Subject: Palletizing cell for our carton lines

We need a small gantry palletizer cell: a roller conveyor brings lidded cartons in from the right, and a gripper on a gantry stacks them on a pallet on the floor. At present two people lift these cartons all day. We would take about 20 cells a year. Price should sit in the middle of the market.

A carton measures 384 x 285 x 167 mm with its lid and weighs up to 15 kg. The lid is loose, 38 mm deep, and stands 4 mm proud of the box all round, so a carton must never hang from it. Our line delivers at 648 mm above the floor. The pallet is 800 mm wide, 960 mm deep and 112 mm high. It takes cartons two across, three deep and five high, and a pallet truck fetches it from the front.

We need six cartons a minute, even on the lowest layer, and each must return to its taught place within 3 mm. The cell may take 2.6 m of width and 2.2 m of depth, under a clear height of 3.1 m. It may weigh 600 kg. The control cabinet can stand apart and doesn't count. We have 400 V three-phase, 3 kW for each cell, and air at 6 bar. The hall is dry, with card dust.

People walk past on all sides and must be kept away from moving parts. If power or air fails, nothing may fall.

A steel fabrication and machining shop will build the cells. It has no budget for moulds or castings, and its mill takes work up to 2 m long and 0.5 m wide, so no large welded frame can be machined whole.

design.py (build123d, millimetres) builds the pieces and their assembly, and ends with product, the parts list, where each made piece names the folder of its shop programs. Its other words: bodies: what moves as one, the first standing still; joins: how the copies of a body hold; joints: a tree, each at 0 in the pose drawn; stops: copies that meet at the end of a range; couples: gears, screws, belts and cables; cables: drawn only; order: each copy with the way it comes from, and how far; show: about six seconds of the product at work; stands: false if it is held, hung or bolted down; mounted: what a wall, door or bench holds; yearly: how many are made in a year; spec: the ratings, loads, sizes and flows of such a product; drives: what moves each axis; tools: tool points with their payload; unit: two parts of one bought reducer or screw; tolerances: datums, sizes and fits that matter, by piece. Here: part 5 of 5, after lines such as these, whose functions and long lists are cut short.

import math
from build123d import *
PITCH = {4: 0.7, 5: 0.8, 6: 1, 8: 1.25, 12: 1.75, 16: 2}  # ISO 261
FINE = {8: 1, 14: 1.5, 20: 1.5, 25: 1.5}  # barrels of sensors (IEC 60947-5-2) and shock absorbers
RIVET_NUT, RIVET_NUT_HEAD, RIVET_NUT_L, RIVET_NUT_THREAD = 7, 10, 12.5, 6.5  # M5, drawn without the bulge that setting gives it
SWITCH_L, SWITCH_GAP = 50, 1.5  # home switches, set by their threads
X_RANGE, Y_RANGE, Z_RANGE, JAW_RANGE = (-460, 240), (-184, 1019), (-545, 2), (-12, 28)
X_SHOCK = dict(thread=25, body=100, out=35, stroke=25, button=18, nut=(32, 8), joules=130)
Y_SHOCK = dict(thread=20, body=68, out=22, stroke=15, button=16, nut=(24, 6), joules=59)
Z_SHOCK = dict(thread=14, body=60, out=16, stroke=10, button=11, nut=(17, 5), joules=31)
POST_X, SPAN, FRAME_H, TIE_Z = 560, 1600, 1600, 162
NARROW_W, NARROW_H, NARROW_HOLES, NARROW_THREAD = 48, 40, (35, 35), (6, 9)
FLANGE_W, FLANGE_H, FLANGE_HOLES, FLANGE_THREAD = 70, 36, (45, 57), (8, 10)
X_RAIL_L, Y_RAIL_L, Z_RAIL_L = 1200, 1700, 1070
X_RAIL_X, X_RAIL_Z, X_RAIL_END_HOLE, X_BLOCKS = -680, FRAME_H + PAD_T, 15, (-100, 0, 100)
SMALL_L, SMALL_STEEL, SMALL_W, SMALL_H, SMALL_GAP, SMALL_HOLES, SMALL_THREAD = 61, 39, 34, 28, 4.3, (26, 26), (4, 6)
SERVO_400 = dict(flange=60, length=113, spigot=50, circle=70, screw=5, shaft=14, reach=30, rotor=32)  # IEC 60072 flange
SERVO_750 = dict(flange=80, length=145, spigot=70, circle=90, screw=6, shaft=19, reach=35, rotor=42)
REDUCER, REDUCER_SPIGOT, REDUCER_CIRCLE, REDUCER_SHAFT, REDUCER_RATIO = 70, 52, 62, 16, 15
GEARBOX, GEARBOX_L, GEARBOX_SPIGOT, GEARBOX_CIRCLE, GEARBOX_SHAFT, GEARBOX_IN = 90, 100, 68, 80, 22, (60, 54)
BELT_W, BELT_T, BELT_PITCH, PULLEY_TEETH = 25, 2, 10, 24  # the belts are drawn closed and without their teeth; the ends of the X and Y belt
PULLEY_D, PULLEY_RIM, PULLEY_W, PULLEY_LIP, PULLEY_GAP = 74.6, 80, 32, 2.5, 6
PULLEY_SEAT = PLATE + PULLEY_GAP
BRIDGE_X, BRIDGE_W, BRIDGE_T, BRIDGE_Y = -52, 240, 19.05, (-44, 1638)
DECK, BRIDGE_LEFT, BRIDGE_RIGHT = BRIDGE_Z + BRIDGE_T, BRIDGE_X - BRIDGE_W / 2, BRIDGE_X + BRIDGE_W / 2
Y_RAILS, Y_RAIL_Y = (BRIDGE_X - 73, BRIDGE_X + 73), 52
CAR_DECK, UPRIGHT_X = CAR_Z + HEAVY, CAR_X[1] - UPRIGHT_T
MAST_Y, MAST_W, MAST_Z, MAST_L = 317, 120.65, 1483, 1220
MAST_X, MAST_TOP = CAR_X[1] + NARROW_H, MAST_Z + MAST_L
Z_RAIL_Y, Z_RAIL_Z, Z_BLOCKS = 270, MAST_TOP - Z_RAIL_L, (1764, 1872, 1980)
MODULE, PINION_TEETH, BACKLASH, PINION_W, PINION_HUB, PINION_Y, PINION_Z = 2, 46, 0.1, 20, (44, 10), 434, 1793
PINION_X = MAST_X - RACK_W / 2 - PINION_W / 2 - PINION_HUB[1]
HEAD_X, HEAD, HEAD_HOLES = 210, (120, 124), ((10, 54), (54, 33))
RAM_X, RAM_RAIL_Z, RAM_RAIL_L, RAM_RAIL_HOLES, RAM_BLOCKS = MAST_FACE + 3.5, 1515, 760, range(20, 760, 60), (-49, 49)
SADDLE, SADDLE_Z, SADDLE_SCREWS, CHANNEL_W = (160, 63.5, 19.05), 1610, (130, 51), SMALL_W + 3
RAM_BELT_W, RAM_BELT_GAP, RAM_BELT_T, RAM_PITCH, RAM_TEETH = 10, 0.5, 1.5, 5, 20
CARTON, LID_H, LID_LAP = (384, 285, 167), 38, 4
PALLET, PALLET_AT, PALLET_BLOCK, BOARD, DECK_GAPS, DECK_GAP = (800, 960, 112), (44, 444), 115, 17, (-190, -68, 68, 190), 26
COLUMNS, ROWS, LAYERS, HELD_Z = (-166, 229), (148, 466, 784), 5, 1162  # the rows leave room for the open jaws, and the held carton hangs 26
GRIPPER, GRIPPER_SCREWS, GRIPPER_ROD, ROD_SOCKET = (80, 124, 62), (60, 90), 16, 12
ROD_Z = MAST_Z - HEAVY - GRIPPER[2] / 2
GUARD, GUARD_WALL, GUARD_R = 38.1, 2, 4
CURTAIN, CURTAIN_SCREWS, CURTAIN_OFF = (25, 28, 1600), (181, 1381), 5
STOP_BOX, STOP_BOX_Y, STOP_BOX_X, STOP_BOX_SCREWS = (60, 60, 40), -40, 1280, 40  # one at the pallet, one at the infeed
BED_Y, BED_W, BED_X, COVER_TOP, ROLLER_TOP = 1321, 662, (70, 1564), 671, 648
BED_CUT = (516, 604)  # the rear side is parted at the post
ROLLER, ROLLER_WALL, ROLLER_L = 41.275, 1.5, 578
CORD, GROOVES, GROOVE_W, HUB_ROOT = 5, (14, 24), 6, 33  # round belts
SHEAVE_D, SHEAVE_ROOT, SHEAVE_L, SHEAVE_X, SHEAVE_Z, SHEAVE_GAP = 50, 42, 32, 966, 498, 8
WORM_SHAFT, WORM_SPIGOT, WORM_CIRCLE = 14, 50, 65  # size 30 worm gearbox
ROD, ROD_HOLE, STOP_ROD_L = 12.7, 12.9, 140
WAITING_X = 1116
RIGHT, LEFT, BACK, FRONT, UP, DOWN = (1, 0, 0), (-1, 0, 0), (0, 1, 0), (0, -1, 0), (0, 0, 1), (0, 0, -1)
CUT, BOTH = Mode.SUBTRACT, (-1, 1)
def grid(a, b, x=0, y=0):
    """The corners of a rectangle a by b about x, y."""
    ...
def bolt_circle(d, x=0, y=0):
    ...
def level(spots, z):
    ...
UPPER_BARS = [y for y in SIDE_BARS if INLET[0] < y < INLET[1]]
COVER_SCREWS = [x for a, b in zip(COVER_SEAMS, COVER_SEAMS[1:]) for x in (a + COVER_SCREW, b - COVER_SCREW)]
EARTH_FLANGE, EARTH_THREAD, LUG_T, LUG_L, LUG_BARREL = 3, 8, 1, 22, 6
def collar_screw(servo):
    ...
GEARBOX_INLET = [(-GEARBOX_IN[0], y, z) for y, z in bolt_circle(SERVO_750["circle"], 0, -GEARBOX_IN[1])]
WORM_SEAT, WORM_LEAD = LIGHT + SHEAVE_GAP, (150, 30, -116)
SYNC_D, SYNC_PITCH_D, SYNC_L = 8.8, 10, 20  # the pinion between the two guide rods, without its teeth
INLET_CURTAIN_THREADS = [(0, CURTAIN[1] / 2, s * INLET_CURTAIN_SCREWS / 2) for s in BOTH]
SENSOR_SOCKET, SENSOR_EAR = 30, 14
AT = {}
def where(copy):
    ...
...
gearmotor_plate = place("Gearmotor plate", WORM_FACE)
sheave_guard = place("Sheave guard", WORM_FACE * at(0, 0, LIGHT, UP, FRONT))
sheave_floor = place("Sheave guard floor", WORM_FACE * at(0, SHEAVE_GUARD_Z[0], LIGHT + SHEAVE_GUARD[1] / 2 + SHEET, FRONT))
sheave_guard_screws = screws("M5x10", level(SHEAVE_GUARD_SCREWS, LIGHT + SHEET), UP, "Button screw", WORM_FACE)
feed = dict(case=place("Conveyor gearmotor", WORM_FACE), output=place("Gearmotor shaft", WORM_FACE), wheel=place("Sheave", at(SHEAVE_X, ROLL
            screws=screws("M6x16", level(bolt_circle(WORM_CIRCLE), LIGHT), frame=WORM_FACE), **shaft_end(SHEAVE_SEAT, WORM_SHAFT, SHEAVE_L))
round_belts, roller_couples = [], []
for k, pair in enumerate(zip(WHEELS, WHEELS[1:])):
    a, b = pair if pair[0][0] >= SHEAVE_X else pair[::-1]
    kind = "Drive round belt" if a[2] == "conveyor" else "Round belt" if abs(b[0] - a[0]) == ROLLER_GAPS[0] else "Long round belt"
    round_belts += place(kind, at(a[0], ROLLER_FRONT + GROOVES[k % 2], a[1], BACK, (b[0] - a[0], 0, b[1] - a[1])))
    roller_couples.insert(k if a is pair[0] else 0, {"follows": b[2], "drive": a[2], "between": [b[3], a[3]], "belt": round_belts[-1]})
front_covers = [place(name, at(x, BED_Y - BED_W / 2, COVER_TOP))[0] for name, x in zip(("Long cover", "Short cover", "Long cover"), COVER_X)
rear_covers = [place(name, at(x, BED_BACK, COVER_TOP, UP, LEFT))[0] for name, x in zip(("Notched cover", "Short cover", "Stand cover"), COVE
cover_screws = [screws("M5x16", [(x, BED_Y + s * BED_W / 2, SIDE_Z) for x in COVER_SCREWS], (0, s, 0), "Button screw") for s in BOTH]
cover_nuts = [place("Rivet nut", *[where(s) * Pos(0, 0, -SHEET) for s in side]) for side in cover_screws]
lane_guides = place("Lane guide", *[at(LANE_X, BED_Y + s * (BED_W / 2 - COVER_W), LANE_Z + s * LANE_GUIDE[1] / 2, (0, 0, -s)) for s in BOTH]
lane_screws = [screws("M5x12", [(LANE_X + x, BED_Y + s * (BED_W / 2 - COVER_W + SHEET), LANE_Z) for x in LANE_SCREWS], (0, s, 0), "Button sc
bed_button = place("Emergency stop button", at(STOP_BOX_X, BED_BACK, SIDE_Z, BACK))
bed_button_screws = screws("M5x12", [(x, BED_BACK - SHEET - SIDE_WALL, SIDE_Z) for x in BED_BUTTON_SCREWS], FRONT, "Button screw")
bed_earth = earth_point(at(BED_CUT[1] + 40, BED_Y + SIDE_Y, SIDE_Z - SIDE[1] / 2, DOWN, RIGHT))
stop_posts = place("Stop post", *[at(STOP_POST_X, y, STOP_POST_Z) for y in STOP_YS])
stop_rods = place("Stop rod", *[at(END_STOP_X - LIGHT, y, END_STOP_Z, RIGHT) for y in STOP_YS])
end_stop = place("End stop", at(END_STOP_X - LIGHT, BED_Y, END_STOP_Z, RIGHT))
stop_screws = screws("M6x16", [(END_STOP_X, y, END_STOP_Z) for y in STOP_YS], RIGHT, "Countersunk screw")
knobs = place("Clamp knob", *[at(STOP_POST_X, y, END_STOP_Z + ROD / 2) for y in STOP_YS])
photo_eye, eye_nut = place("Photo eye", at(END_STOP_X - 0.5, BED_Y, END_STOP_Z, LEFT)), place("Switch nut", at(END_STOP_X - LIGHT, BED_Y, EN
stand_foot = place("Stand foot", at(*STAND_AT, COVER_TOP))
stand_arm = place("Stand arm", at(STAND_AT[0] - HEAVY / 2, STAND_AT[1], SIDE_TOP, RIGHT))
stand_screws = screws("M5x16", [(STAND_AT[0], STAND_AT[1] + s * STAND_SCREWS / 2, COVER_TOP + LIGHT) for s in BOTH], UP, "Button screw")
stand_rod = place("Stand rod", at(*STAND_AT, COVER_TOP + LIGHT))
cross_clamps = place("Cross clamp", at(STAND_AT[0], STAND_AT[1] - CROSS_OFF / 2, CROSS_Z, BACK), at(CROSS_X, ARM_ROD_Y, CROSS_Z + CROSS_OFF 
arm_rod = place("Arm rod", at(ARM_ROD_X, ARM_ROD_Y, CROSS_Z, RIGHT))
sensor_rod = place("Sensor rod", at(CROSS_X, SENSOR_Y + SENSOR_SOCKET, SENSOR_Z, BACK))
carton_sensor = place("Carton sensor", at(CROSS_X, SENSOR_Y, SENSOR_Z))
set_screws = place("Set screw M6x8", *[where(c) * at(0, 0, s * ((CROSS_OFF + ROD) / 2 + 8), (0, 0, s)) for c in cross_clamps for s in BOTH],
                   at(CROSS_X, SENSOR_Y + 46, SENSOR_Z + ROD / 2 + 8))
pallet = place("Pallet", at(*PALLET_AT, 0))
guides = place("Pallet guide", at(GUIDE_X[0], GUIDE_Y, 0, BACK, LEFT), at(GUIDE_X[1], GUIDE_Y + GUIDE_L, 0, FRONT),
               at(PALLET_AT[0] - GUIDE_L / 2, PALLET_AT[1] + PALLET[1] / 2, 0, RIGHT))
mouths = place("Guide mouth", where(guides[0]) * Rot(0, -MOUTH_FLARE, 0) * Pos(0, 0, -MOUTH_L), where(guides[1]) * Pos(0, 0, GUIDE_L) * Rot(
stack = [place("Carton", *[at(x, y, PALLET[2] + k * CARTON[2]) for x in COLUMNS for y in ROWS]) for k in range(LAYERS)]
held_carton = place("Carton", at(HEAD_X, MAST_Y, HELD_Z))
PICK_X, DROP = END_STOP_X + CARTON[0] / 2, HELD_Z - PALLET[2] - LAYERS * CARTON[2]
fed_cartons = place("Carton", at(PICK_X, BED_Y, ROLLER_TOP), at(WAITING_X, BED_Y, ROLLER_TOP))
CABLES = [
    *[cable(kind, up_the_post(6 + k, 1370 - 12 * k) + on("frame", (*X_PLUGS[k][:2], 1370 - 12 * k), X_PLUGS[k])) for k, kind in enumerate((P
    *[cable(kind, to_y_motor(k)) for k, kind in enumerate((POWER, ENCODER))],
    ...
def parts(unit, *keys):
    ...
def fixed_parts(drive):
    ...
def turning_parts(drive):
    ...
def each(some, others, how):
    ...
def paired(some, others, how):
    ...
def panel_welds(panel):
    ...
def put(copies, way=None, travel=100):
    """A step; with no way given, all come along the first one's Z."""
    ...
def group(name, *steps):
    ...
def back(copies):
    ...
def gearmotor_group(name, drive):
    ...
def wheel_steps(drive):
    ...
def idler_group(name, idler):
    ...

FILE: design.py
def jack_steps(name, screw, nut):
    return [group(name, {"put": screw}, put(nut, back(nut))), put([f"@{name}"], [-v for v in back(screw)])]


def holder_steps(axis, holders, shocks, nuts, way):
    return [step for k, (holder, shock, nut) in enumerate(zip(holders, shocks, nuts))
            for step in (group(f"{axis} stop {k + 1}", {"put": [holder]}, put([shock]), put([nut])), put([f"@{axis} stop {k + 1}"], way))]


def beam_steps(k):
    return [{"put": [rail_beams[k]]}, *[put([plate]) for plate in beam_ends[2 * k:2 * k + 2]], put([rail_pads[k]])]


def down_the_post(copies):
    return {"put": copies, "path": [[-30 * v for v in back(copies)], [0, 0, 120]]}


def panel_group(name, panel):
    steps = [{"put": panel["bottom"]}, put(panel["ends"], UP), *([put(panel["low"], UP)] if "low" in panel else []), put(panel["mid"], UP, 900),
             put(panel["bars"] + panel.get("short", []), UP, 1700), put(panel["top"], UP), *[put([sleeve]) for sleeve in panel["sleeves"]]]
    return group(name, *steps, *[put(panel[key], DOWN) for key in ("legs", "shoes", "soles") if key in panel])


def roller_group(name, r):
    bearings = [put(list(rings), way) for rings, way in zip(zip(r["inner"], r["outer"]), (FRONT, BACK))]
    return group(name, {"put": r["tube"]}, put(r["hubs"][:1], FRONT), put(r["hubs"][1:], BACK), put(r["axle"], BACK, 620), *bearings, put(r["spacer"], FRONT))


def jaw_steps(name, j):
    return [put(j["finger"]), put(j["rod_screws"]), put(j["spacer"]), group(name, {"put": j["jaw"]}, put(j["pads"], back(j["jaw"]))),
            put([f"@{name}"], tuple(where(j["jaw"][0]).z_axis.direction)), put(j["screws"])]


ORDER = [
    {"put": base_plates}, put(posts), put(side_beams[:2], LEFT), put(side_beams[2:], RIGHT), put(duct + idler_plate + frame_earth["stud"], BACK), put(shelf, BACK), put(jack_lug),
    group("front beam", *beam_steps(0)), put(["@front beam"], UP),
    group("rear beam", *beam_steps(1), put(back_plate + stop_lugs, BACK), put(x_plate, BACK), put(x_gussets, BACK, 150), put(hangers + switch_lug, DOWN), put(x_tray, BACK)),
    {"put": ["@rear beam"], "path": [[0, 0, 130], [0, 300, 0]]}, *[down_the_post(copies) for row in zip(beam_washers, beam_screws) for copies in row],
    put(box_nuts), put(frame_earth["lug"], travel=200), put(frame_earth["nut"], travel=200), *[put([g], travel=30) for g in duct_grommets],
    group("conveyor bed", {"put": bearers}, put(side_frames[:1], FRONT), put(side_frames[1:], BACK), put(strips, UP), put(end_plates), put(upper_legs, DOWN),
          put(long_braces + cross_braces, DOWN, 150), put(centre_braces, DOWN, 150), put(screen, UP, 400), put(gearmotor_plate, DOWN, 40), put(stop_posts + stand_arm, UP), put(bed_earth["stud"]), *map(put, cover_nuts)),

    *[group(name, {"put": [sheet]}, put([guide], UP), put(fixing, travel=30))
      for name, sheet, guide, fixing in zip(("front lane", "rear lane"), (front_covers[0], rear_covers[0]), lane_guides, lane_screws)],
    group("conveyor drive", {"put": parts(feed, "case", "output")}, put(feed["key"], RIGHT, 30)), *[roller_group(name, r) for name, r in rollers.items()],
    group("roller conveyor", {"put": ["@conveyor bed"]}, {"put": ["@conveyor drive"], "path": [[0, 80, 0], [0, 0, 250]]},
          put(feed["screws"], travel=25), put(feed["wheel"], FRONT), put(feed["washer"]), put(feed["end_screw"]),
          *[put([f"@{name}"], UP, 150) for name in rollers], {"put": round_belts, "in_place": "threaded"}, put(axle_screws),
          group("nip guard", {"put": sheave_guard}, put(sheave_floor, DOWN)), put(["@nip guard"], FRONT), put(sheave_guard_screws),
          put(["@front lane"], UP, 200), put(["@rear lane"], UP, 200), put(front_covers[1:] + rear_covers[1:2], UP, 200)),
    {"put": ["@roller conveyor"], "path": [[0, -120, 0], [800, 0, 0]]},
    put(connector_box), put(box_screws),
    panel_group("right guard", right_panel), put(["@right guard"], RIGHT, 1000),
    put(spigots, DOWN), put(spigot_screws[1], travel=30),
    *[step for k, (lower, plate, foot, nut) in enumerate(zip(lower_legs, leg_plates, feet, foot_nuts)) for step in (
        group(f"foot {k + 1}", {"put": [foot]}, put([nut])),
        group(f"leg {k + 1}", {"put": [lower]}, put([plate], DOWN), put([f"@foot {k + 1}"], DOWN)), put([f"@leg {k + 1}"], DOWN, 60))],
    put(spigot_screws[0], travel=30),
    put(rear_covers[2:], UP, 200), *map(put, cover_screws), put(bed_button), put(bed_button_screws),
    group("sensor stand", {"put": stand_foot}, put(stand_rod)), put(["@sensor stand"], UP), put(stand_screws),
    put(stop_rods, travel=200), put(end_stop), put(stop_screws), put(knobs), put(photo_eye), put(eye_nut),
    put(cross_clamps[:1], UP), put(arm_rod, travel=200), put(cross_clamps[1:], RIGHT), put(sensor_rod, travel=250), put(carton_sensor, FRONT), *[put([s]) for s in set_screws],
    put(x_rails), put(x_rail_screws), put(x_blocks, LEFT, 800), put(bridge_plate), put(bridge_screws), put(y_rails), put(y_rail_screws), put(y_blocks, FRONT, 560),
    group("drag bracket", {"put": drag_plate}, put(tow_bar + duct_stay, BACK), put(riser_duct, BACK)), put(["@drag bracket"], BACK, 150), put(drag_screws),
    put(riser_grommets[:1], travel=30), {"put": riser_grommets[1:], "path": [[0, 0, 15], [100, 0, 0]]},
    *[put([c], travel=120) for c in x_shocks + x_shock_nuts], put(x_switch, travel=60), put(x_switch_nut, travel=40),
    put(x_chain, LEFT, 600), put(x_chain_fixed, travel=20), put(x_chain_nuts, travel=20), put(x_chain_moving, travel=20),
    gearmotor_group("X drive", x_drive), put(["@X drive"], DOWN), *wheel_steps(x_drive),
    *idler_group("X idler", x_idler), put(["@X idler"], UP), put(stud_washer), put(stud_screw), put(x_cap_screw), *jack_steps("X jack", x_jack, x_jack_nut),
    {"put": x_belt, "in_place": "wound"}, {"put": x_clamp, "path": [[0, 5, 0], [160, 0, 0], [0, 0, 100]]}, put(x_clamp_screws),
    group("motor bracket", {"put": y_feet}, put(y_plate, UP), put(y_gussets, UP, 150)), put(["@motor bracket"], UP), put(y_foot_screws),
    gearmotor_group("Y drive", y_drive), put(["@Y drive"], RIGHT, 200), *wheel_steps(y_drive),
    put(tensioner), group("fork", {"put": fork_foot}, put(fork_lugs, UP)), put(["@fork"], UP), put(fork_screws), *jack_steps("Y jack", y_jack, y_jack_nut),
    *idler_group("Y idler", y_idler), put(["@Y idler"], UP), put(y_axle_screw), put(fork_shim, UP), put(y_cap_screw), put(striker), put(striker_screws),
    group("carriage", {"put": car_base}, put(upright_dowels), put(upright, UP), put(gusset, FRONT), put(under_screws), put(gusset_screws),
          *holder_steps("Y", y_holders, y_shocks, y_shock_nuts, DOWN), put(y_holder_screws), *holder_steps("Z", z_holders, z_shocks, z_shock_nuts, RIGHT), put(z_holder_screws)),
    put(["@carriage"], UP), put(car_screws), put(chain_arm, RIGHT, 200), put(arm_screws),
    put(y_chain, DOWN), {"put": y_chain_moving, "path": [[-40, 0, 0], [0, 0, -150]]}, put(y_tray, DOWN), put(y_tray_screws), put(y_chain_fixed, travel=200), put(y_chain_nuts, travel=20),
    group("ram", {"put": mast_tube}, put(head_plate, DOWN), put(bracket_lug, BACK), put(ram_rail), put(ram_rail_screws), put(ram_blocks, UP, 1250),
          *[put([g]) for g in tube_grommets], put(gripper + sync_pinion + [c for j in jaws for c in parts(j, "piston", "guide")], DOWN), put(gripper_screws), put(valve, LEFT), put(valve_screws)),
    group("ram belt set", {"put": moving_clamp["clamp"]}, put(clamp_foot), put(moving_clamp_screws), put(ram_belts[1:], LEFT), put(ram_belts[:1], LEFT), put(fixed_clamp["clamp"], LEFT),
          *[put(clamp[key]) for clamp in (moving_clamp, fixed_clamp) for key in ("cap", "screws")]),
    group("mast", {"put": mast_bar}, put(z_rail), put(z_rail_screws), put(z_blocks, UP, 1100), put(rack_dowel), put(rack + dogs + saddle + idler_tie + ram_stop, LEFT), put(rack_screws),
          put(tie_washers), put(saddle_screws + tie_screws), put(ram_buffer), *jack_steps("ram jack", ram_jack, ram_jack_nut),
          put(["@ram"], DOWN, 1300), put(ram_block_screws), put(["@ram belt set"], LEFT), put(clamp_foot_screws),
          put(idler_spacer), *[put(list(unit)) for unit in zip(ram_sleeves, ram_idlers)], put(ram_idler_screws), put(chain_bracket), put(bracket_screws)),
    put(["@mast"], RIGHT), put(z_block_washers + upright_grommet, travel=40), put(z_block_screws + fixed_clamp_screws, travel=40),
    put(sensor_hub, travel=40), put(hub_screws, travel=40), put(z_switch, travel=50), put(z_switch_nut, travel=50), put(y_switch), put(y_switch_nut),
    gearmotor_group("Z drive", z_drive), {"put": ["@Z drive"], "path": [[-70, 0, 0], [0, 0, 350]]}, *wheel_steps(z_drive),
    put(strut, UP, 350), put(strut_screws), put(toe_screw),
    put(y_spacers[:1]), put(y_spacers[1:]), put(y_clamp), {"put": y_belt, "in_place": "threaded"}, put(y_clamp_cap), put(y_clamp_screws),
    put(z_chain, BACK, 150), put(z_chain_fixed, travel=40), put(z_chain_moving, travel=40), put(z_chain_nuts, travel=40),
    *jaw_steps("front jaw", jaws[0]), *jaw_steps("rear jaw", jaws[1]),
    panel_group("left panel", left_panel), group("left guard", {"put": ["@left panel"]}, put(stop_button), put(button_screws)),
    put(["@left guard"], LEFT), panel_group("rear panel", rear_panel), group("rear guard", {"put": ["@rear panel"]}, put(guard_earth["stud"])), put(["@rear guard"], BACK),
    *[put(nuts, BACK) for nuts in guard_nuts], *map(put, guard_bolts), put(curtains, FRONT), *map(put, curtain_screws), put(inlet_curtains, LEFT, 40), put(inlet_screws),
    *[put(point[key], travel=20) for point in (guard_earth, bed_earth) for key in ("lug", "nut")],
    put(guides, UP), put(mouths, UP), put(pallet, FRONT, 1100), *[put(layer, FRONT, 1100) for layer in stack], put(fed_cartons, RIGHT, 1400), put(held_carton, DOWN, 200),
]

BLUE, GREY, PALE, DARK = "#14287f paint", "#6b6b66 paint", "#8e8e8e paint", "#48494b paint"
ANODISED, BRIGHT, ZINC = "#47484b anodised aluminium", "#a4a6a8 anodised aluminium", "zinc steel"
STEEL, SHEET_STEEL, TURNING_STEEL, GEAR_STEEL, ALLOY = "mild steel S235", "steel DC01", "free-cutting steel 11SMnPb30", "steel C45", "aluminium 6061-T6"


def made(material, finish, *names):
    return {name: {"folder": name.lower().replace(" ", "_"), "material": material, "finish": finish} for name in names}


def bought(what, material, finish, grams, **more):
    return {"bought": what, "material": material, "finish": finish, "grams": grams, **more}


def threads(d, depth, spots, face=UP, male=False, pitches=PITCH):
    return [{"male": male, "d": d, "pitch": pitches[d], "from": list(s), "to": list(Vector(s) - Vector(face) * depth)} for s in spots]


def shock_pieces(axis, shock, grams, nut_grams):
    d = shock["thread"]
    return {f"{axis} shock absorber": bought(f"hydraulic shock absorber M{d}x{FINE[d]}, stroke {shock['stroke']}, {shock['joules']} J, self-compensating, with end stop", "steel", "blackened steel", grams,
                                             threads=threads(d, shock["body"], [(0, 0, -shock["out"])], UP, True, FINE)),
            f"Absorber nut M{d}": bought(f"lock nut M{d}x{FINE[d]} for a shock absorber", "steel", "blackened steel", nut_grams, threads=threads(d, shock["nut"][1], [(0, 0, 0)], DOWN, False, FINE))}


def collar_thread(servo):
    x, _, z = collar_screw(servo)
    return threads(4, 10, [(x, -0.5, z)], BACK)


def slide(name, base, body, spot, axis, travel, **more):
    return {"name": name, "type": "slide", "on": base, "moves": body, "at": list(spot), "axis": list(axis), "range": list(travel), **more}


def hinge(name, base, copies):
    return {"name": name, "type": "hinge", "on": base, "moves": name, "at": list(where(copies[0]).position), "axis": [-v for v in back(copies)]}


def geared(axis, wheel, drive, ratio):
    return {"follows": f"{axis} rotor", "drive": wheel, "ratio": ratio, "between": parts(drive, "hub", "output"), "unit": True}


# Screws that go into metal threads are set with medium thread lock.
STANDARDS = {"Screw": "ISO4762", "Button screw": "ISO7380", "Countersunk screw": "ISO10642", "Set screw": "ISO4026", "Nut": "ISO4032", "Lock nut": "ISO4035",
             "Nylon nut": "ISO10511", "Washer": "ISO7089"}
TRAVEL_SERVO = "AC servo motor 400 W, high inertia, 1.27 N m, 3000 rpm (6000 at most), flange 60, IP65, multi-turn absolute encoder, spring-applied brake 1.27 N m"
LIFT_SERVO = "AC servo motor 750 W, 2.39 N m, 3000 rpm, flange 80, IP65, multi-turn absolute encoder, spring-applied brake 2.4 N m"
PLANETARY, ANGLED = f"planetary reducer size 70, {REDUCER_RATIO}:1, reinforced output bearings for 2800 N radial", "right-angle hypoid gearbox size 90, 30:1"
WORM, AIR_GRIPPER = "three-phase motor 180 W, 400 V, 1400 rpm, with worm gearbox size 30, 15:1", "wide parallel air gripper, two cylinders bore 32, 6 bar, stroke 80, kept in step by rack and pinion, with jaw switches"
RAM_IDLER = "toothed idler AT5, 20 teeth, flanged, on two sealed ball bearings and a sleeve"
BELT_TURN, RAM_TURN = 360 / (PULLEY_TEETH * BELT_PITCH), 360 / (RAM_TEETH * RAM_PITCH)
FEED_TRAVEL, FEED_TURN = WAITING_X - PICK_X, -360 * (HUB_ROOT + CORD) / (SHEAVE_ROOT + CORD) / (math.pi * ROLLER)
TO_STACK, TO_PICK, PICK_LIFT = Vector(COLUMNS[0] - HEAD_X, ROWS[2] - MAST_Y, -DROP), {"X": PICK_X - HEAD_X, "Y": BED_Y - MAST_Y}, HELD_Z - ROLLER_TOP

product = {
    "name": "Gantry palletizer robot cell",
    "yearly": 20,
    "pieces": {
        **made(STEEL, BLUE, "Post", "Feed post", "Side beam", "Cable duct", "Pallet guide", "Guide mouth", "Guard side rail", "Inlet bottom rail", "Guard front upright", "Guard corner upright",
               "Left mid rail", "Right mid rail", "Guard bar", "Upper bar", "Hanging bar", "Lower bar", "Bolt sleeve", "Guard leg", "Guard shoe", "Guard sole", "Upper leg", "Lower leg", "Leg plate"),
        **made(STEEL, GREY, "Rail beam", "Beam end plate", "Motor back plate", "X motor plate", "X gusset", "Idler plate", "Idler shelf", "Jack lug", "Stop lug", "Switch lug", "Tray hanger"),
        **made(STEEL, PALE, "Guard rear rail", "Guard rear upright", "Rear mid rail", "Front side frame", "Inner side frame", "Outer side frame", "Front axle strip", "Inner axle strip",
               "Outer axle strip", "Frame end plate", "Bearer", "Long brace", "Centre brace", "Cross brace", "Gearmotor plate", "Stop post", "Stand arm", "Fork foot"),
        "Rear bolt sleeve": {"folder": "bolt_sleeve", "material": STEEL, "finish": PALE},
        "Rear guard bar": {"folder": "guard_bar", "material": STEEL, "finish": PALE},
        **made(STEEL, DARK, "Base plate", "Rail pad", "Front rail pad", "Drag plate", "Tow bar", "Duct stay", "Riser duct", "Wide bracket foot", "Narrow bracket foot", "Y motor plate", "Y gusset",
               "Fork lug", "Mast bar", "Head plate", "Bracket lug"),
        **made(STEEL, "#7b7b76 paint", "Mast tube"),
        **made(STEEL, ZINC, "Leg spigot", "Roller tube", "Roller spacer", "Stand foot", "Arm rod", "Sensor rod", "Stop rod", "Idler tie", "Idler spacer", "Ram stop"),
        **made(STEEL, "blackened steel", "Striker", "Y shock holder", "Z shock holder"),
        **made("structural steel S355", ZINC, "Stand rod"),
        **made(SHEET_STEEL, ZINC, "Ram clamp cap"),
        **made(SHEET_STEEL, BLUE, "Long cover", "Short cover", "Notched cover", "Stand cover"),
        **made(SHEET_STEEL, PALE, "Inlet screen", "Sheave guard", "Sheave guard floor"),
        **made(SHEET_STEEL, DARK, "X tray", "Y tray", "Chain bracket"),
        **made(TURNING_STEEL, "blackened steel", "Idler axle", "Idler stud", "Idler cap", "Shaft washer", "Roller axle"),
        **made(GEAR_STEEL, "blackened steel", "Rack", "Pinion"),
        **made(ALLOY, ANODISED, "Bridge plate", "Tensioner base", "Carriage base", "Carriage upright", "Carriage gusset", "Carriage strut", "Chain arm", "Stop dog",
               "Saddle", "Clamp foot", "Ram belt clamp", "Jaw", "Jaw spacer", "Clamp spacer"),
        **made(ALLOY, BRIGHT, "Idler", "Belt clamp", "Clamp cap", "Drive hub", "Plain hub", "Sheave", "End stop", "Cross clamp"),
        **made("aluminium 7075-T6", BRIGHT, "Finger"),
        **made("acetal (POM)", "black plastic", "Lane guide"),
        **made("rubber NR", "black rubber", "Jaw pad"),
        **{name: {"bought": f"{STANDARDS[name.rpartition(' ')[0]]} {name.split()[-1]}"} for name in AT if name.rpartition(" ")[0] in STANDARDS},
        "Switch nut": {"bought": "ISO4035 M8x1"},
        **shock_pieces("X", X_SHOCK, 300, 25), **shock_pieces("Y", Y_SHOCK, 140, 9), **shock_pieces("Z", Z_SHOCK, 65, 4),
        "Shim": bought("laminated shim ring 8.4 x 25 x 2, peeled to fit", "steel", "steel", 5),
        "Dowel": {"bought": "ISO2338 6x20"},
        **{f"{use} bearing {ring} ring": {"bought": f"BEARING {size}"} for use, size in (("Idler", 6004), ("Roller", 6001)) for ring in ("inner", "outer")},
        **{f"Key {w}x{w}": bought(f"parallel key DIN 6885 A {w}x{w}x25", "steel", "steel", w) for w in (5, 6)},

        "Rivet nut": bought("blind rivet nut M5, knurled, countersunk, grip 2.5 to 5", "steel", ZINC, 2, threads=threads(5, RIVET_NUT_THREAD, [(0, 0, RIVET_NUT_THREAD - RIVET_NUT_L)])),
        "Earth stud": bought("earthing weld stud M6 with flange", "steel", "steel", 5, threads=threads(6, EARTH_THREAD, [(0, 0, EARTH_FLANGE + EARTH_THREAD)], male=True)),
        "Earth lug": bought("ring cable lug M6 for 4 mm2", "copper", "steel", 3),
        "Grommet": bought("push-in cable grommet for a 22 hole, ribbed", "TPE", "black rubber", 1),
        "Duct grommet": bought("push-in cable grommet for 63.5 x 25.4 tube, ribbed", "TPE", "black rubber", 4),
        "Circlip": bought("circlip DIN 472 42x1.75", "spring steel", "blackened steel", 6, flexible=True),
        **{f"{axis} rail": bought(f"profile rail size 25 for roller blocks, {long} long", "hardened steel", "steel", round(3.08 * long))
           for axis, long in (("X", X_RAIL_L), ("Y", Y_RAIL_L), ("Z", Z_RAIL_L))},
        "Ram rail": bought(f"profile rail size 15 for ball blocks, {RAM_RAIL_L} long", "hardened steel", "steel", round(1.45 * RAM_RAIL_L)),
        "Ram guide block": bought("ball guide block for profile rail size 15, narrow", "hardened steel", "dark grey paint", 180, threads=threads(*SMALL_THREAD, level(grid(*SMALL_HOLES), SMALL_H))),
        "Guide block": bought("roller guide block for profile rail size 25, narrow", "hardened steel", "dark grey paint", 610, threads=threads(*NARROW_THREAD, level(grid(*NARROW_HOLES), NARROW_H))),
        "Flange guide block": bought("roller guide block for profile rail size 25, flanged", "hardened steel", "dark grey paint", 720, threads=threads(*FLANGE_THREAD, level(grid(*FLANGE_HOLES), FLANGE_H))),
        "Travel servo": bought(TRAVEL_SERVO, "aluminium", "#8d92a5 paint", 1250),
        "Travel servo rotor": bought(TRAVEL_SERVO, "steel", "steel", 350),
        "Lift servo": bought(LIFT_SERVO, "aluminium", "#8d92a5 paint", 2300),
        "Lift servo rotor": bought(LIFT_SERVO, "steel", "steel", 750),
        "Reducer": bought(PLANETARY, "aluminium", "#8d92a5 paint", 850,
                          threads=threads(5, 13, level(bolt_circle(REDUCER_CIRCLE), 0)) + threads(5, 11, level(bolt_circle(SERVO_400["circle"]), -REDUCER), DOWN)),
        "Reducer output": bought(PLANETARY, "steel", "steel", 380, threads=threads(6, 16, [(0, 0, PULLEY_SEAT + PULLEY_W - 1)])),
        "Reducer input": bought(PLANETARY, "steel", "steel", 150, threads=collar_thread(SERVO_400)),
        "Lift gearbox": bought(ANGLED, "aluminium", "#8d92a5 paint", 2700, threads=threads(6, 12, level(bolt_circle(GEARBOX_CIRCLE), 0)) + threads(6, 15, GEARBOX_INLET, LEFT)),
        "Lift gearbox output": bought(ANGLED, "steel", "steel", 980, threads=threads(6, 16, [(0, 0, PINION_X - UPRIGHT_X + PINION_HUB[1] + PINION_W - 1)])),
        "Lift gearbox input": bought(ANGLED, "steel", "steel", 200, threads=collar_thread(SERVO_750)),
        "Conveyor gearmotor": bought(WORM, "aluminium", DARK, 5000, threads=threads(6, 12, level(bolt_circle(WORM_CIRCLE), 0))),
        "Gearmotor shaft": bought(WORM, "steel", "steel", 450, threads=threads(6, 16, [(0, 0, WORM_SEAT + SHEAVE_L - 1)])),
        "Pulley": bought("timing pulley AT10, 24 teeth, flanged, bore 16 with keyway", "steel", "steel", 980),
        "X belt": bought("toothed belt 25 AT10, steel cord, cut to length", "TPU", "#77787a plastic", 370),
        "Y belt": bought("toothed belt 25 AT10, steel cord, open length", "TPU", "#8e8f90 plastic", 520),
        "Ram belt": bought("toothed belt 10 AT5, steel cord, endless, 1750 long", "TPU", "dark grey plastic", 60),
        "Ram idler": bought(RAM_IDLER, "aluminium", "aluminium", 35),
        "Ram idler sleeve": bought(RAM_IDLER, "steel", "steel", 25),
        "Round belt": bought("round belt 5 mm, polyurethane, for 76 centres", "TPU", "dark grey plastic", 6),
        "Long round belt": bought("round belt 5 mm, polyurethane, for 128 centres", "TPU", "dark grey plastic", 9),
        "Drive round belt": bought("round belt 5 mm, polyurethane, for 135 centres", "TPU", "dark grey plastic", 10),
        "X energy chain": bought("energy chain 58 x 19, R75, with dividers and end brackets", "PA6-GF30", "dark grey plastic", 400),
        "Y energy chain": bought("energy chain 35 x 19, R75, with dividers and end brackets", "PA6-GF30", "dark grey plastic", 380),
        "Z energy chain": bought("energy chain 81 x 22, R80, with end brackets", "PA6-GF30", "#555555 plastic", 880),
        "Buffer": bought("polyurethane buffer 15 x 20 with M4 stud", "TPU", "black rubber", 7, threads=threads(4, 8, [(0, 0, 0)], male=True)),
        "Gripper body": bought(AIR_GRIPPER, "aluminium", "aluminium", 1300, threads=threads(6, 14, level(grid(*GRIPPER_SCREWS), GRIPPER[2] / 2))),
        "Gripper piston rod": bought(AIR_GRIPPER, "steel", "steel", 280, threads=threads(8, 16, [(0, 0, ROD_SOCKET)])),
        "Gripper guide rod": bought(AIR_GRIPPER, "steel", "steel", 230, threads=threads(8, 16, [(0, 0, ROD_SOCKET)])),
        "Gripper pinion": bought(AIR_GRIPPER, "steel", "steel", 10),
        "Valve": bought("5/2 solenoid valve 24 V 1 W with pilot check valves and switch inputs", "aluminium", "dark grey paint", 130),
        "Sensor hub": bought("IO-Link sensor hub 24 V, four M12 ports", "PA6-GF30", "dark grey plastic", 120),
        "Home switch": bought("inductive home switch M8x1, 24 V, range 3 mm", "stainless steel", "steel", 15, threads=threads(8, SWITCH_L - 8, [(0, 0, 0)], DOWN, True, FINE)),
        "Photo eye": bought("diffuse photoelectric sensor M8x1, 24 V", "stainless steel", "steel", 15, threads=threads(8, SWITCH_L - 8, [(0, 0, 0)], DOWN, True, FINE)),
        "Carton sensor": bought("optical carton sensor 24 V with rod mount", "aluminium", "#12306e paint", 180, threads=threads(6, SENSOR_EAR - ROD / 2, [(0, 46, SENSOR_EAR)])),
        "Connector box": bought("connector box IP65 with terminals, earth stud, glands, two sockets and air coupling", "aluminium", PALE, 2200),
        "Light curtain sender": bought("safety light curtain type 4, 1600, sender, 24 V", "aluminium", "#b9b520 paint", 1600,
                                       threads=threads(5, 10, [(-CURTAIN[0] / 2, 0, z + GUARD / 2) for z in CURTAIN_SCREWS], LEFT)),
        "Light curtain receiver": bought("safety light curtain type 4, 1600, receiver, 24 V", "aluminium", "#b9b520 paint", 1600,
                                         threads=threads(5, 10, [(-CURTAIN[0] / 2, 0, z + GUARD / 2) for z in CURTAIN_SCREWS], LEFT)),
        **{f"Inlet curtain {end}": bought(f"safety light curtain type 4 with muting, 240, {end}, 24 V", "aluminium", PALE, 300, threads=threads(5, CURTAIN[1], INLET_CURTAIN_THREADS, BACK))
           for end in ("sender", "receiver")},
        "Emergency stop button": bought("emergency stop button in a box, two break contacts", "PC", "#c0281e plastic", 180, threads=threads(5, 10, [(s * STOP_BOX_SCREWS / 2, 0, 0) for s in BOTH], DOWN)),
        "Levelling foot": bought("levelling foot M16 with anchor tab", "steel", "black paint", 420, threads=threads(16, 80, [(0, 0, 120)], male=True)),
        "Clamp knob": bought("wing knob with stud M8x18", "PA6-GF30", "black plastic", 30, threads=threads(8, 18, [(0, 0, 18)], male=True)),
        "Pallet": bought("wooden pallet", "pine", "#a9612f paint", 18000, prop=True),
        "Carton": bought("lidded carton, empty", "card", "#b9975f paint", 400, prop=True),
    },
    "bodies": {
        "frame": [],
        "bridge": [*x_blocks, *bridge_plate, *bridge_screws, *y_rails, *y_rail_screws, *drag_plate, *drag_screws, *x_clamp, *x_clamp_screws, *x_chain_moving, *y_feet, *y_plate,
                   *y_gussets, *y_foot_screws, *fixed_parts(y_drive), *tensioner, *fork_foot, *fork_lugs, *fork_screws, *y_jack, *parts(y_idler, "axle", "inner", "cap"), *y_axle_screw, *fork_shim,
                   *tow_bar, *duct_stay, *riser_duct, *riser_grommets, *striker, *striker_screws,
                   *y_jack_nut, *y_cap_screw, *y_belt, *y_tray, *y_tray_screws, *y_chain, *y_chain_fixed, *y_chain_nuts],
        "carriage": [*y_blocks, *car_base, *car_screws, *upright, *upright_dowels, *gusset, *under_screws, *gusset_screws, *strut, *strut_screws, *toe_screw, *chain_arm, *arm_screws,
                     *y_chain_moving, *y_holders, *z_holders, *y_shocks, *z_shocks, *y_shock_nuts, *z_shock_nuts, *y_holder_screws, *z_holder_screws, *y_spacers, *y_clamp, *y_clamp_cap, *y_clamp_screws,
                     *fixed_parts(z_drive), *z_blocks, *z_block_screws, *sensor_hub, *hub_screws, *y_switch, *y_switch_nut, *z_switch, *z_switch_nut, *z_chain, *z_chain_fixed,
                     *z_block_washers, *upright_grommet, *parts(fixed_clamp), *fixed_clamp_screws],
        "mast": [*mast_bar, *z_rail, *z_rail_screws, *rack, *rack_dowel, *dogs, *rack_screws, *saddle, *saddle_screws, *ram_blocks, *ram_block_screws, *idler_tie, *tie_washers, *tie_screws,
                 *idler_spacer, *ram_sleeves, *ram_idler_screws, *ram_belts, *ram_stop, *ram_buffer, *ram_jack, *ram_jack_nut],
        "ram": [*mast_tube, *tube_grommets, *ram_rail, *ram_rail_screws, *clamp_foot, *clamp_foot_screws, *parts(moving_clamp), *moving_clamp_screws, *bracket_lug,
                *chain_bracket, *bracket_screws, *z_chain_moving, *z_chain_nuts, *head_plate, *gripper, *gripper_screws, *valve, *valve_screws],
        "lower ram idler": ram_idlers[:1], "upper ram idler": ram_idlers[1:],
        "front jaw": parts(jaws[0]), "rear jaw": parts(jaws[1]), "gripper pinion": sync_pinion,
        "X pulley": turning_parts(x_drive), "X rotor": parts(x_drive, "rotor", "hub", "hub_screw"), "X idler": parts(x_idler, "wheel", "outer", "clip"),
        "Y pulley": turning_parts(y_drive), "Y rotor": parts(y_drive, "rotor", "hub", "hub_screw"), "Y idler": parts(y_idler, "wheel", "outer", "clip"),
        "Z pinion": turning_parts(z_drive), "Z rotor": parts(z_drive, "rotor", "hub", "hub_screw"),
        "conveyor": turning_parts(feed),
        **{name: parts(r, "tube", "hubs", "outer") for name, r in rollers.items()},
        "pallet": pallet + [c for layer in stack for c in layer], "held carton": held_carton, "waiting carton": fed_cartons[:1], "arriving carton": fed_cartons[1:],
    },
    # Steel is MAG welded, the earth studs arc welded; the X tray, the duct, the rail pads, the axle strips and the thin sheets are stitched.
    "joins": [
        *paired(base_plates, posts, "weld"), *each(side_beams[:2], posts[::2], "weld"), *each(side_beams[2:], posts[1::2], "weld"),
        *each(rail_beams[:1], beam_ends[:2], "weld"), *each(rail_beams[1:], beam_ends[2:] + back_plate + stop_lugs + switch_lug + hangers, "weld"), *paired(rail_pads, rail_beams, "weld"),
        *each(tow_bar + duct_stay, drag_plate, "weld"), *each(riser_duct, duct_stay, "weld"), *each(sheave_floor, sheave_guard, "weld"),
        *each(screen, [side_frames[2], long_braces[0], centre_braces[0]], "weld"),
        *each(posts[3:], duct, "weld"), *each(back_plate, x_plate + x_gussets + beam_ends[3:], "weld"), *each(x_plate, x_gussets, "weld"),
        *paired(idler_plate + shelf + jack_lug, posts[2:3] + idler_plate + shelf, "weld"), *each(x_tray, hangers, "weld"),
        *paired([point["stud"][0] for point in (frame_earth, guard_earth, bed_earth)], [posts[3], rear_panel["ends"][1], side_frames[2]], "weld"),
        *each(head_plate + bracket_lug, mast_tube, "weld"), *each(stand_arm, side_frames[2:], "weld"),
        *each(y_gussets, y_feet + y_plate, "weld"), *each(y_plate, y_feet[:1], "weld"), *each(fork_lugs, fork_foot, "weld"),
        *panel_welds(left_panel), *panel_welds(right_panel), *panel_welds(rear_panel), *each(right_panel["short"], right_panel["top"], "weld"),
        *each(right_panel["short"][:len(UPPER_BARS)] + right_panel["low"], right_panel["mid"], "weld"), *each(right_panel["low"], right_panel["bottom"], "weld"),
        *each(bearers, side_frames[:1], "weld"), *each(bearers[:2], side_frames[1:2], "weld"), *each(bearers[2:], side_frames[2:], "weld"), *paired(strips, side_frames, "weld"),
        *paired(end_plates, side_frames[::2], "weld"), *[[leg, others[k // 2], "weld"] for k, leg in enumerate(upper_legs) for others in (bearers[1:], cross_braces)],
        *[join for k in (0, 1) for join in paired(long_braces, upper_legs[2 * k::2], "weld") + paired(centre_braces, cross_braces[k:], "weld")], *paired(leg_plates, lower_legs, "weld"),
        *each(gearmotor_plate, upper_legs[2:3], "weld"), *each(stop_posts, bearers[:1], "weld"), *each(stand_rod, stand_foot, "weld"),
        *[join for r in rollers.values() for join in each(r["hubs"], r["tube"], "press") + paired(r["outer"], r["hubs"], "press") + paired(r["inner"][1:], r["axle"], "press")],
        *[join for i in (x_idler, y_idler) for join in each(i["outer"], i["wheel"], "press")],
        *[[*parts(drive, "hub", "rotor"), "clamp"] for drive in (x_drive, y_drive, z_drive)],
        *[join for j in jaws for join in each(j["pads"], j["jaw"], "glue")],
        *each(upright_dowels, car_base, "press"), *each(rack_dowel, mast_bar, "press"),
        *each(duct_grommets, duct, "press"), *each(riser_grommets, riser_duct, "press"),
        *each(tube_grommets, mast_tube, "press"), *each(upright_grommet, upright, "press"),  # drawn without their ribs
        *each(box_nuts, posts[3:], "crimp"), *each(cover_nuts[0], side_frames[:1], "crimp"), *[[nut, side_frames[1 + (x > BED_CUT[0])], "crimp"] for nut, x in zip(cover_nuts[1], COVER_SCREWS)],
        *each(stack[0], pallet, "rests"), *[join for below, above in zip(stack, stack[1:]) for join in paired(above, below, "rests")],
    ],
    # The controller keeps the jaws off the posts, the conveyor and the stack, which lie within the strokes.
    "joints": [
        slide("X", "frame", "bridge", (BRIDGE_X, SPAN, X_RAIL_Z), RIGHT, X_RANGE, flexes=x_chain[0]),
        slide("Y", "bridge", "carriage", (Y_RAILS[1], MAST_Y, DECK), BACK, Y_RANGE, flexes=y_chain[0]),
        slide("Z", "carriage", "mast", (MAST_X, Z_RAIL_Y, Z_BLOCKS[1]), UP, Z_RANGE),
        slide("ram", "mast", "ram", (RAM_X, MAST_Y, SADDLE_Z), UP, Z_RANGE, flexes=z_chain[0]), hinge("lower ram idler", "mast", ram_idlers[:1]), hinge("upper ram idler", "mast", ram_idlers[1:]),
        slide("jaws", "ram", "front jaw", (HEAD_X, MAST_Y, ROD_Z), BACK, JAW_RANGE),
        slide("rear jaw", "ram", "rear jaw", (HEAD_X, MAST_Y, ROD_Z), FRONT, JAW_RANGE), hinge("gripper pinion", "ram", sync_pinion),
        hinge("X pulley", "frame", x_drive["wheel"]), hinge("X rotor", "frame", x_drive["rotor"]), hinge("X idler", "frame", x_idler["wheel"]),
        hinge("Y pulley", "bridge", y_drive["wheel"]), hinge("Y rotor", "bridge", y_drive["rotor"]), hinge("Y idler", "bridge", y_idler["wheel"]),
        hinge("Z pinion", "carriage", z_drive["wheel"]), hinge("Z rotor", "carriage", z_drive["rotor"]),
        hinge("conveyor", "frame", feed["wheel"]), *[hinge(name, "frame", r["tube"]) for name, r in rollers.items()],
        # Pallet and cartons have no guides: a truck draws the pallet out, the pads hold a carton by friction, and the rollers carry the others
        slide("pallet", "frame", "pallet", (*PALLET_AT, 0), FRONT, (0, 1100), comes_out=True, lifts_off=True),
        slide("held carton", "frame", "held carton", (HEAD_X, MAST_Y, HELD_Z), TO_STACK.normalized(), (0, TO_STACK.length), loose=True, after=TO_PICK),
        slide("waiting carton", "frame", "waiting carton", (PICK_X, BED_Y, ROLLER_TOP), UP, (0, PICK_LIFT), loose=True),
        slide("arriving carton", "frame", "arriving carton", (WAITING_X, BED_Y, ROLLER_TOP), LEFT, (0, FEED_TRAVEL), loose=True, after={"waiting carton": PICK_LIFT}),
    ],
    "stops": [
        *[{"joint": "X", "at": end, "between": [drag_plate[0], shock]} for end, shock in zip(X_RANGE, x_shocks)],
        *[{"joint": "Y", "at": end, "between": [shock, stop]} for end, shock, stop in zip(Y_RANGE, y_shocks, striker + y_gussets)],
        *[{"joint": "Z", "at": end, "between": [dog, shock]} for end, dog, shock in zip(Z_RANGE[::-1], dogs, z_shocks)],
        {"joint": "ram", "at": Z_RANGE[0], "between": moving_clamp["clamp"] + ram_buffer},
    ],

    "couples": [
        {"follows": "X pulley", "drive": "X", "ratio": BELT_TURN, "between": x_clamp + x_drive["wheel"], "belt": x_belt[0]},
        {"follows": "X idler", "drive": "X pulley", "between": x_idler["wheel"] + x_drive["wheel"], "belt": x_belt[0]},
        {"follows": "Y pulley", "drive": "Y", "ratio": BELT_TURN, "between": y_clamp + y_drive["wheel"], "belt": y_belt[0]},
        {"follows": "Y idler", "drive": "Y pulley", "between": y_idler["wheel"] + y_drive["wheel"], "belt": y_belt[0]},
        {"follows": "Z pinion", "drive": "Z", "ratio": -360 / (math.pi * MODULE * PINION_TEETH), "between": z_drive["wheel"] + rack},
        # The mast carries its belts past the clamp on the carriage, and the other run takes the ram along
        {"follows": "ram", "drive": "Z", "ratio": 1, "between": moving_clamp["clamp"] + fixed_clamp["clamp"], "belt": ram_belts[0]},
        {"follows": "upper ram idler", "drive": "ram", "ratio": RAM_TURN, "between": moving_clamp["clamp"] + ram_idlers[1:], "belt": ram_belts[0]},
        {"follows": "lower ram idler", "drive": "upper ram idler", "between": ram_idlers, "belt": ram_belts[0]},
        geared("X", "X pulley", x_drive, REDUCER_RATIO), geared("Y", "Y pulley", y_drive, REDUCER_RATIO), geared("Z", "Z pinion", z_drive, 30),
        {"follows": "gripper pinion", "drive": "jaws", "ratio": -360 / (math.pi * SYNC_PITCH_D), "between": sync_pinion + jaws[0]["guide"], "unit": True},
        {"follows": "rear jaw", "drive": "gripper pinion", "ratio": -math.pi * SYNC_PITCH_D / 360, "between": jaws[1]["guide"] + sync_pinion, "unit": True},
        *roller_couples,
    ],
    # X and Y: 1.27 N m x 15 x 0.95 on a radius of 38.2 is 470 N up to 800 mm/s, and 400 W leave 380 N at 1000; the peak is limited for the belts.
    # They ramp at 2 m/s2 with limited jerk, and cross the cell with the mast raised.
    # Z: 2.39 N m x 30 x 0.9 on 46, limited to 150% for the teeth; the ram weighs twice on the rack and goes twice as fast.
    "drives": [
        {"joint": "X", "by": parts(x_drive, "motor", "rotor"), "rated": 380, "peak": 960, "speed": 1000, "brake": True},
        {"joint": "Y", "by": parts(y_drive, "motor", "rotor"), "rated": 380, "peak": 960, "speed": 1000, "brake": True},
        {"joint": "Z", "by": parts(z_drive, "motor", "rotor"), "rated": 1400, "peak": 2100, "speed": 450, "brake": True},
        {"joint": "jaws", "by": gripper + jaws[0]["piston"], "rated": 360, "peak": 360, "speed": 130},
        {"joint": "conveyor", "by": parts(feed, "case", "output"), "rated": 13, "peak": 24, "speed": 560},
    ],
    "tools": [{"on": gripper[0], "at": [HEAD_X, MAST_Y, ROD_Z - GRIPPER[2] / 2], "payload_kg": 15}],
    # The cabinet stands apart (400 V three-phase, 3 kW, lockable isolator, 16 A fuses) and plugs into the connector box.
    # Rails: 230 V 10 A to three servo drives (breaker C13); 400 V 1 A from the conveyor's inverter (breaker C4, motor protection);
    # 24 V 5 A from the control supply (2 A fuse for each branch); air at 6 bar from a filter regulator with a dump valve.
    # X servo and its brake: drive 1 (2.8 A, 8.4 A peak; brake output 24 V 0.3 A), cable 1 (4 x 0.75 + 2 x 0.34 mm2); its encoder: cable 2.
    # Y servo and its brake: drive 2 (as drive 1), cable 3 (4 x 0.75 + 2 x 0.34 mm2); its encoder: cable 4; both in the X chain.
    # Z servo and its brake: drive 3 (4.4 A, 13 A peak; brake output 24 V 0.5 A), cable 5 (4 x 1 + 2 x 0.5 mm2); its encoder: cable 6; both in the X and Y chains.
    # Sensor hub on the carriage: IO-Link port of the PLC, cable 7. From it: valve and jaw switches, cables 9 and 11; Y and Z home switches, cables 14 and 15.
    # Air: hose 8 through all three chains to the valve, hoses 10 and 12 to the gripper. X home switch: PLC input, cable 13.
    # Front curtain, cables 16 and 17, inlet curtain, cables 25 and 26, and stop buttons, cables 18 and 27: two channels each of the safety controller.
    # Any of them starts a category 1 stop (SS1): X and Y brake at peak force, 0.15 s and 75 mm from full speed, and the lift with 2.4 N m at most; after 0.2 s all three brakes drop and the torque
    # is taken off (STO), the conveyor's too. If the power fails the brakes drop at once, the lift's without its drive braking too, and the check valves keep the grip.
    # The inlet curtain is muted only for a carton's length, after the carton sensor, while the rollers run and the gripper is away from the pick place.
    # Earth: cables 22 to 24 (4 mm2) to studs on frame, guard and conveyor; the guard's panels meet on bare sleeves; each motor has its earth core.
    # Cables are tied to both end brackets of each chain and along the tubes; the ties are left off
    "cables": CABLES,
    # The conveyor lies on trestles until its lower legs are in, and each round belt is slipped on as its roller goes in
    "order": ORDER,
    "show": [
        {"move": {"X": TO_STACK.X, "Y": TO_STACK.Y, "Z": TO_STACK.Z / 2, "held carton": TO_STACK.length}, "seconds": 1.4},
        {"move": {"jaws": JAW_RANGE[0]}, "seconds": 0.3},
        {"move": {"Z": 0}, "seconds": 0.6},
        {"move": TO_PICK, "seconds": 1.4},
        {"move": {"Z": -PICK_LIFT / 2}, "seconds": 1},
        {"move": {"jaws": 0}, "seconds": 0.3},
        {"move": {"Z": 0, "waiting carton": PICK_LIFT}, "seconds": 1},
        {"move": {"conveyor": FEED_TURN * CARTON[0], "arriving carton": CARTON[0]}, "seconds": 1.6, "steady": True},
    ],
    "stands": False,
    "mounted": base_plates + left_panel["soles"] + right_panel["soles"] + feet + guides + mouths,  # all are bolted to the floor; the bolts are left off
    "tolerances": {"together": [["Carriage base", "Carriage upright"], ["Mast bar", "Rack"]]},
    "spec": {"grams": 530000, "volts": 400, "watts": 3000},  # the mass is an estimate, without cabinet, pallet and cartons
}
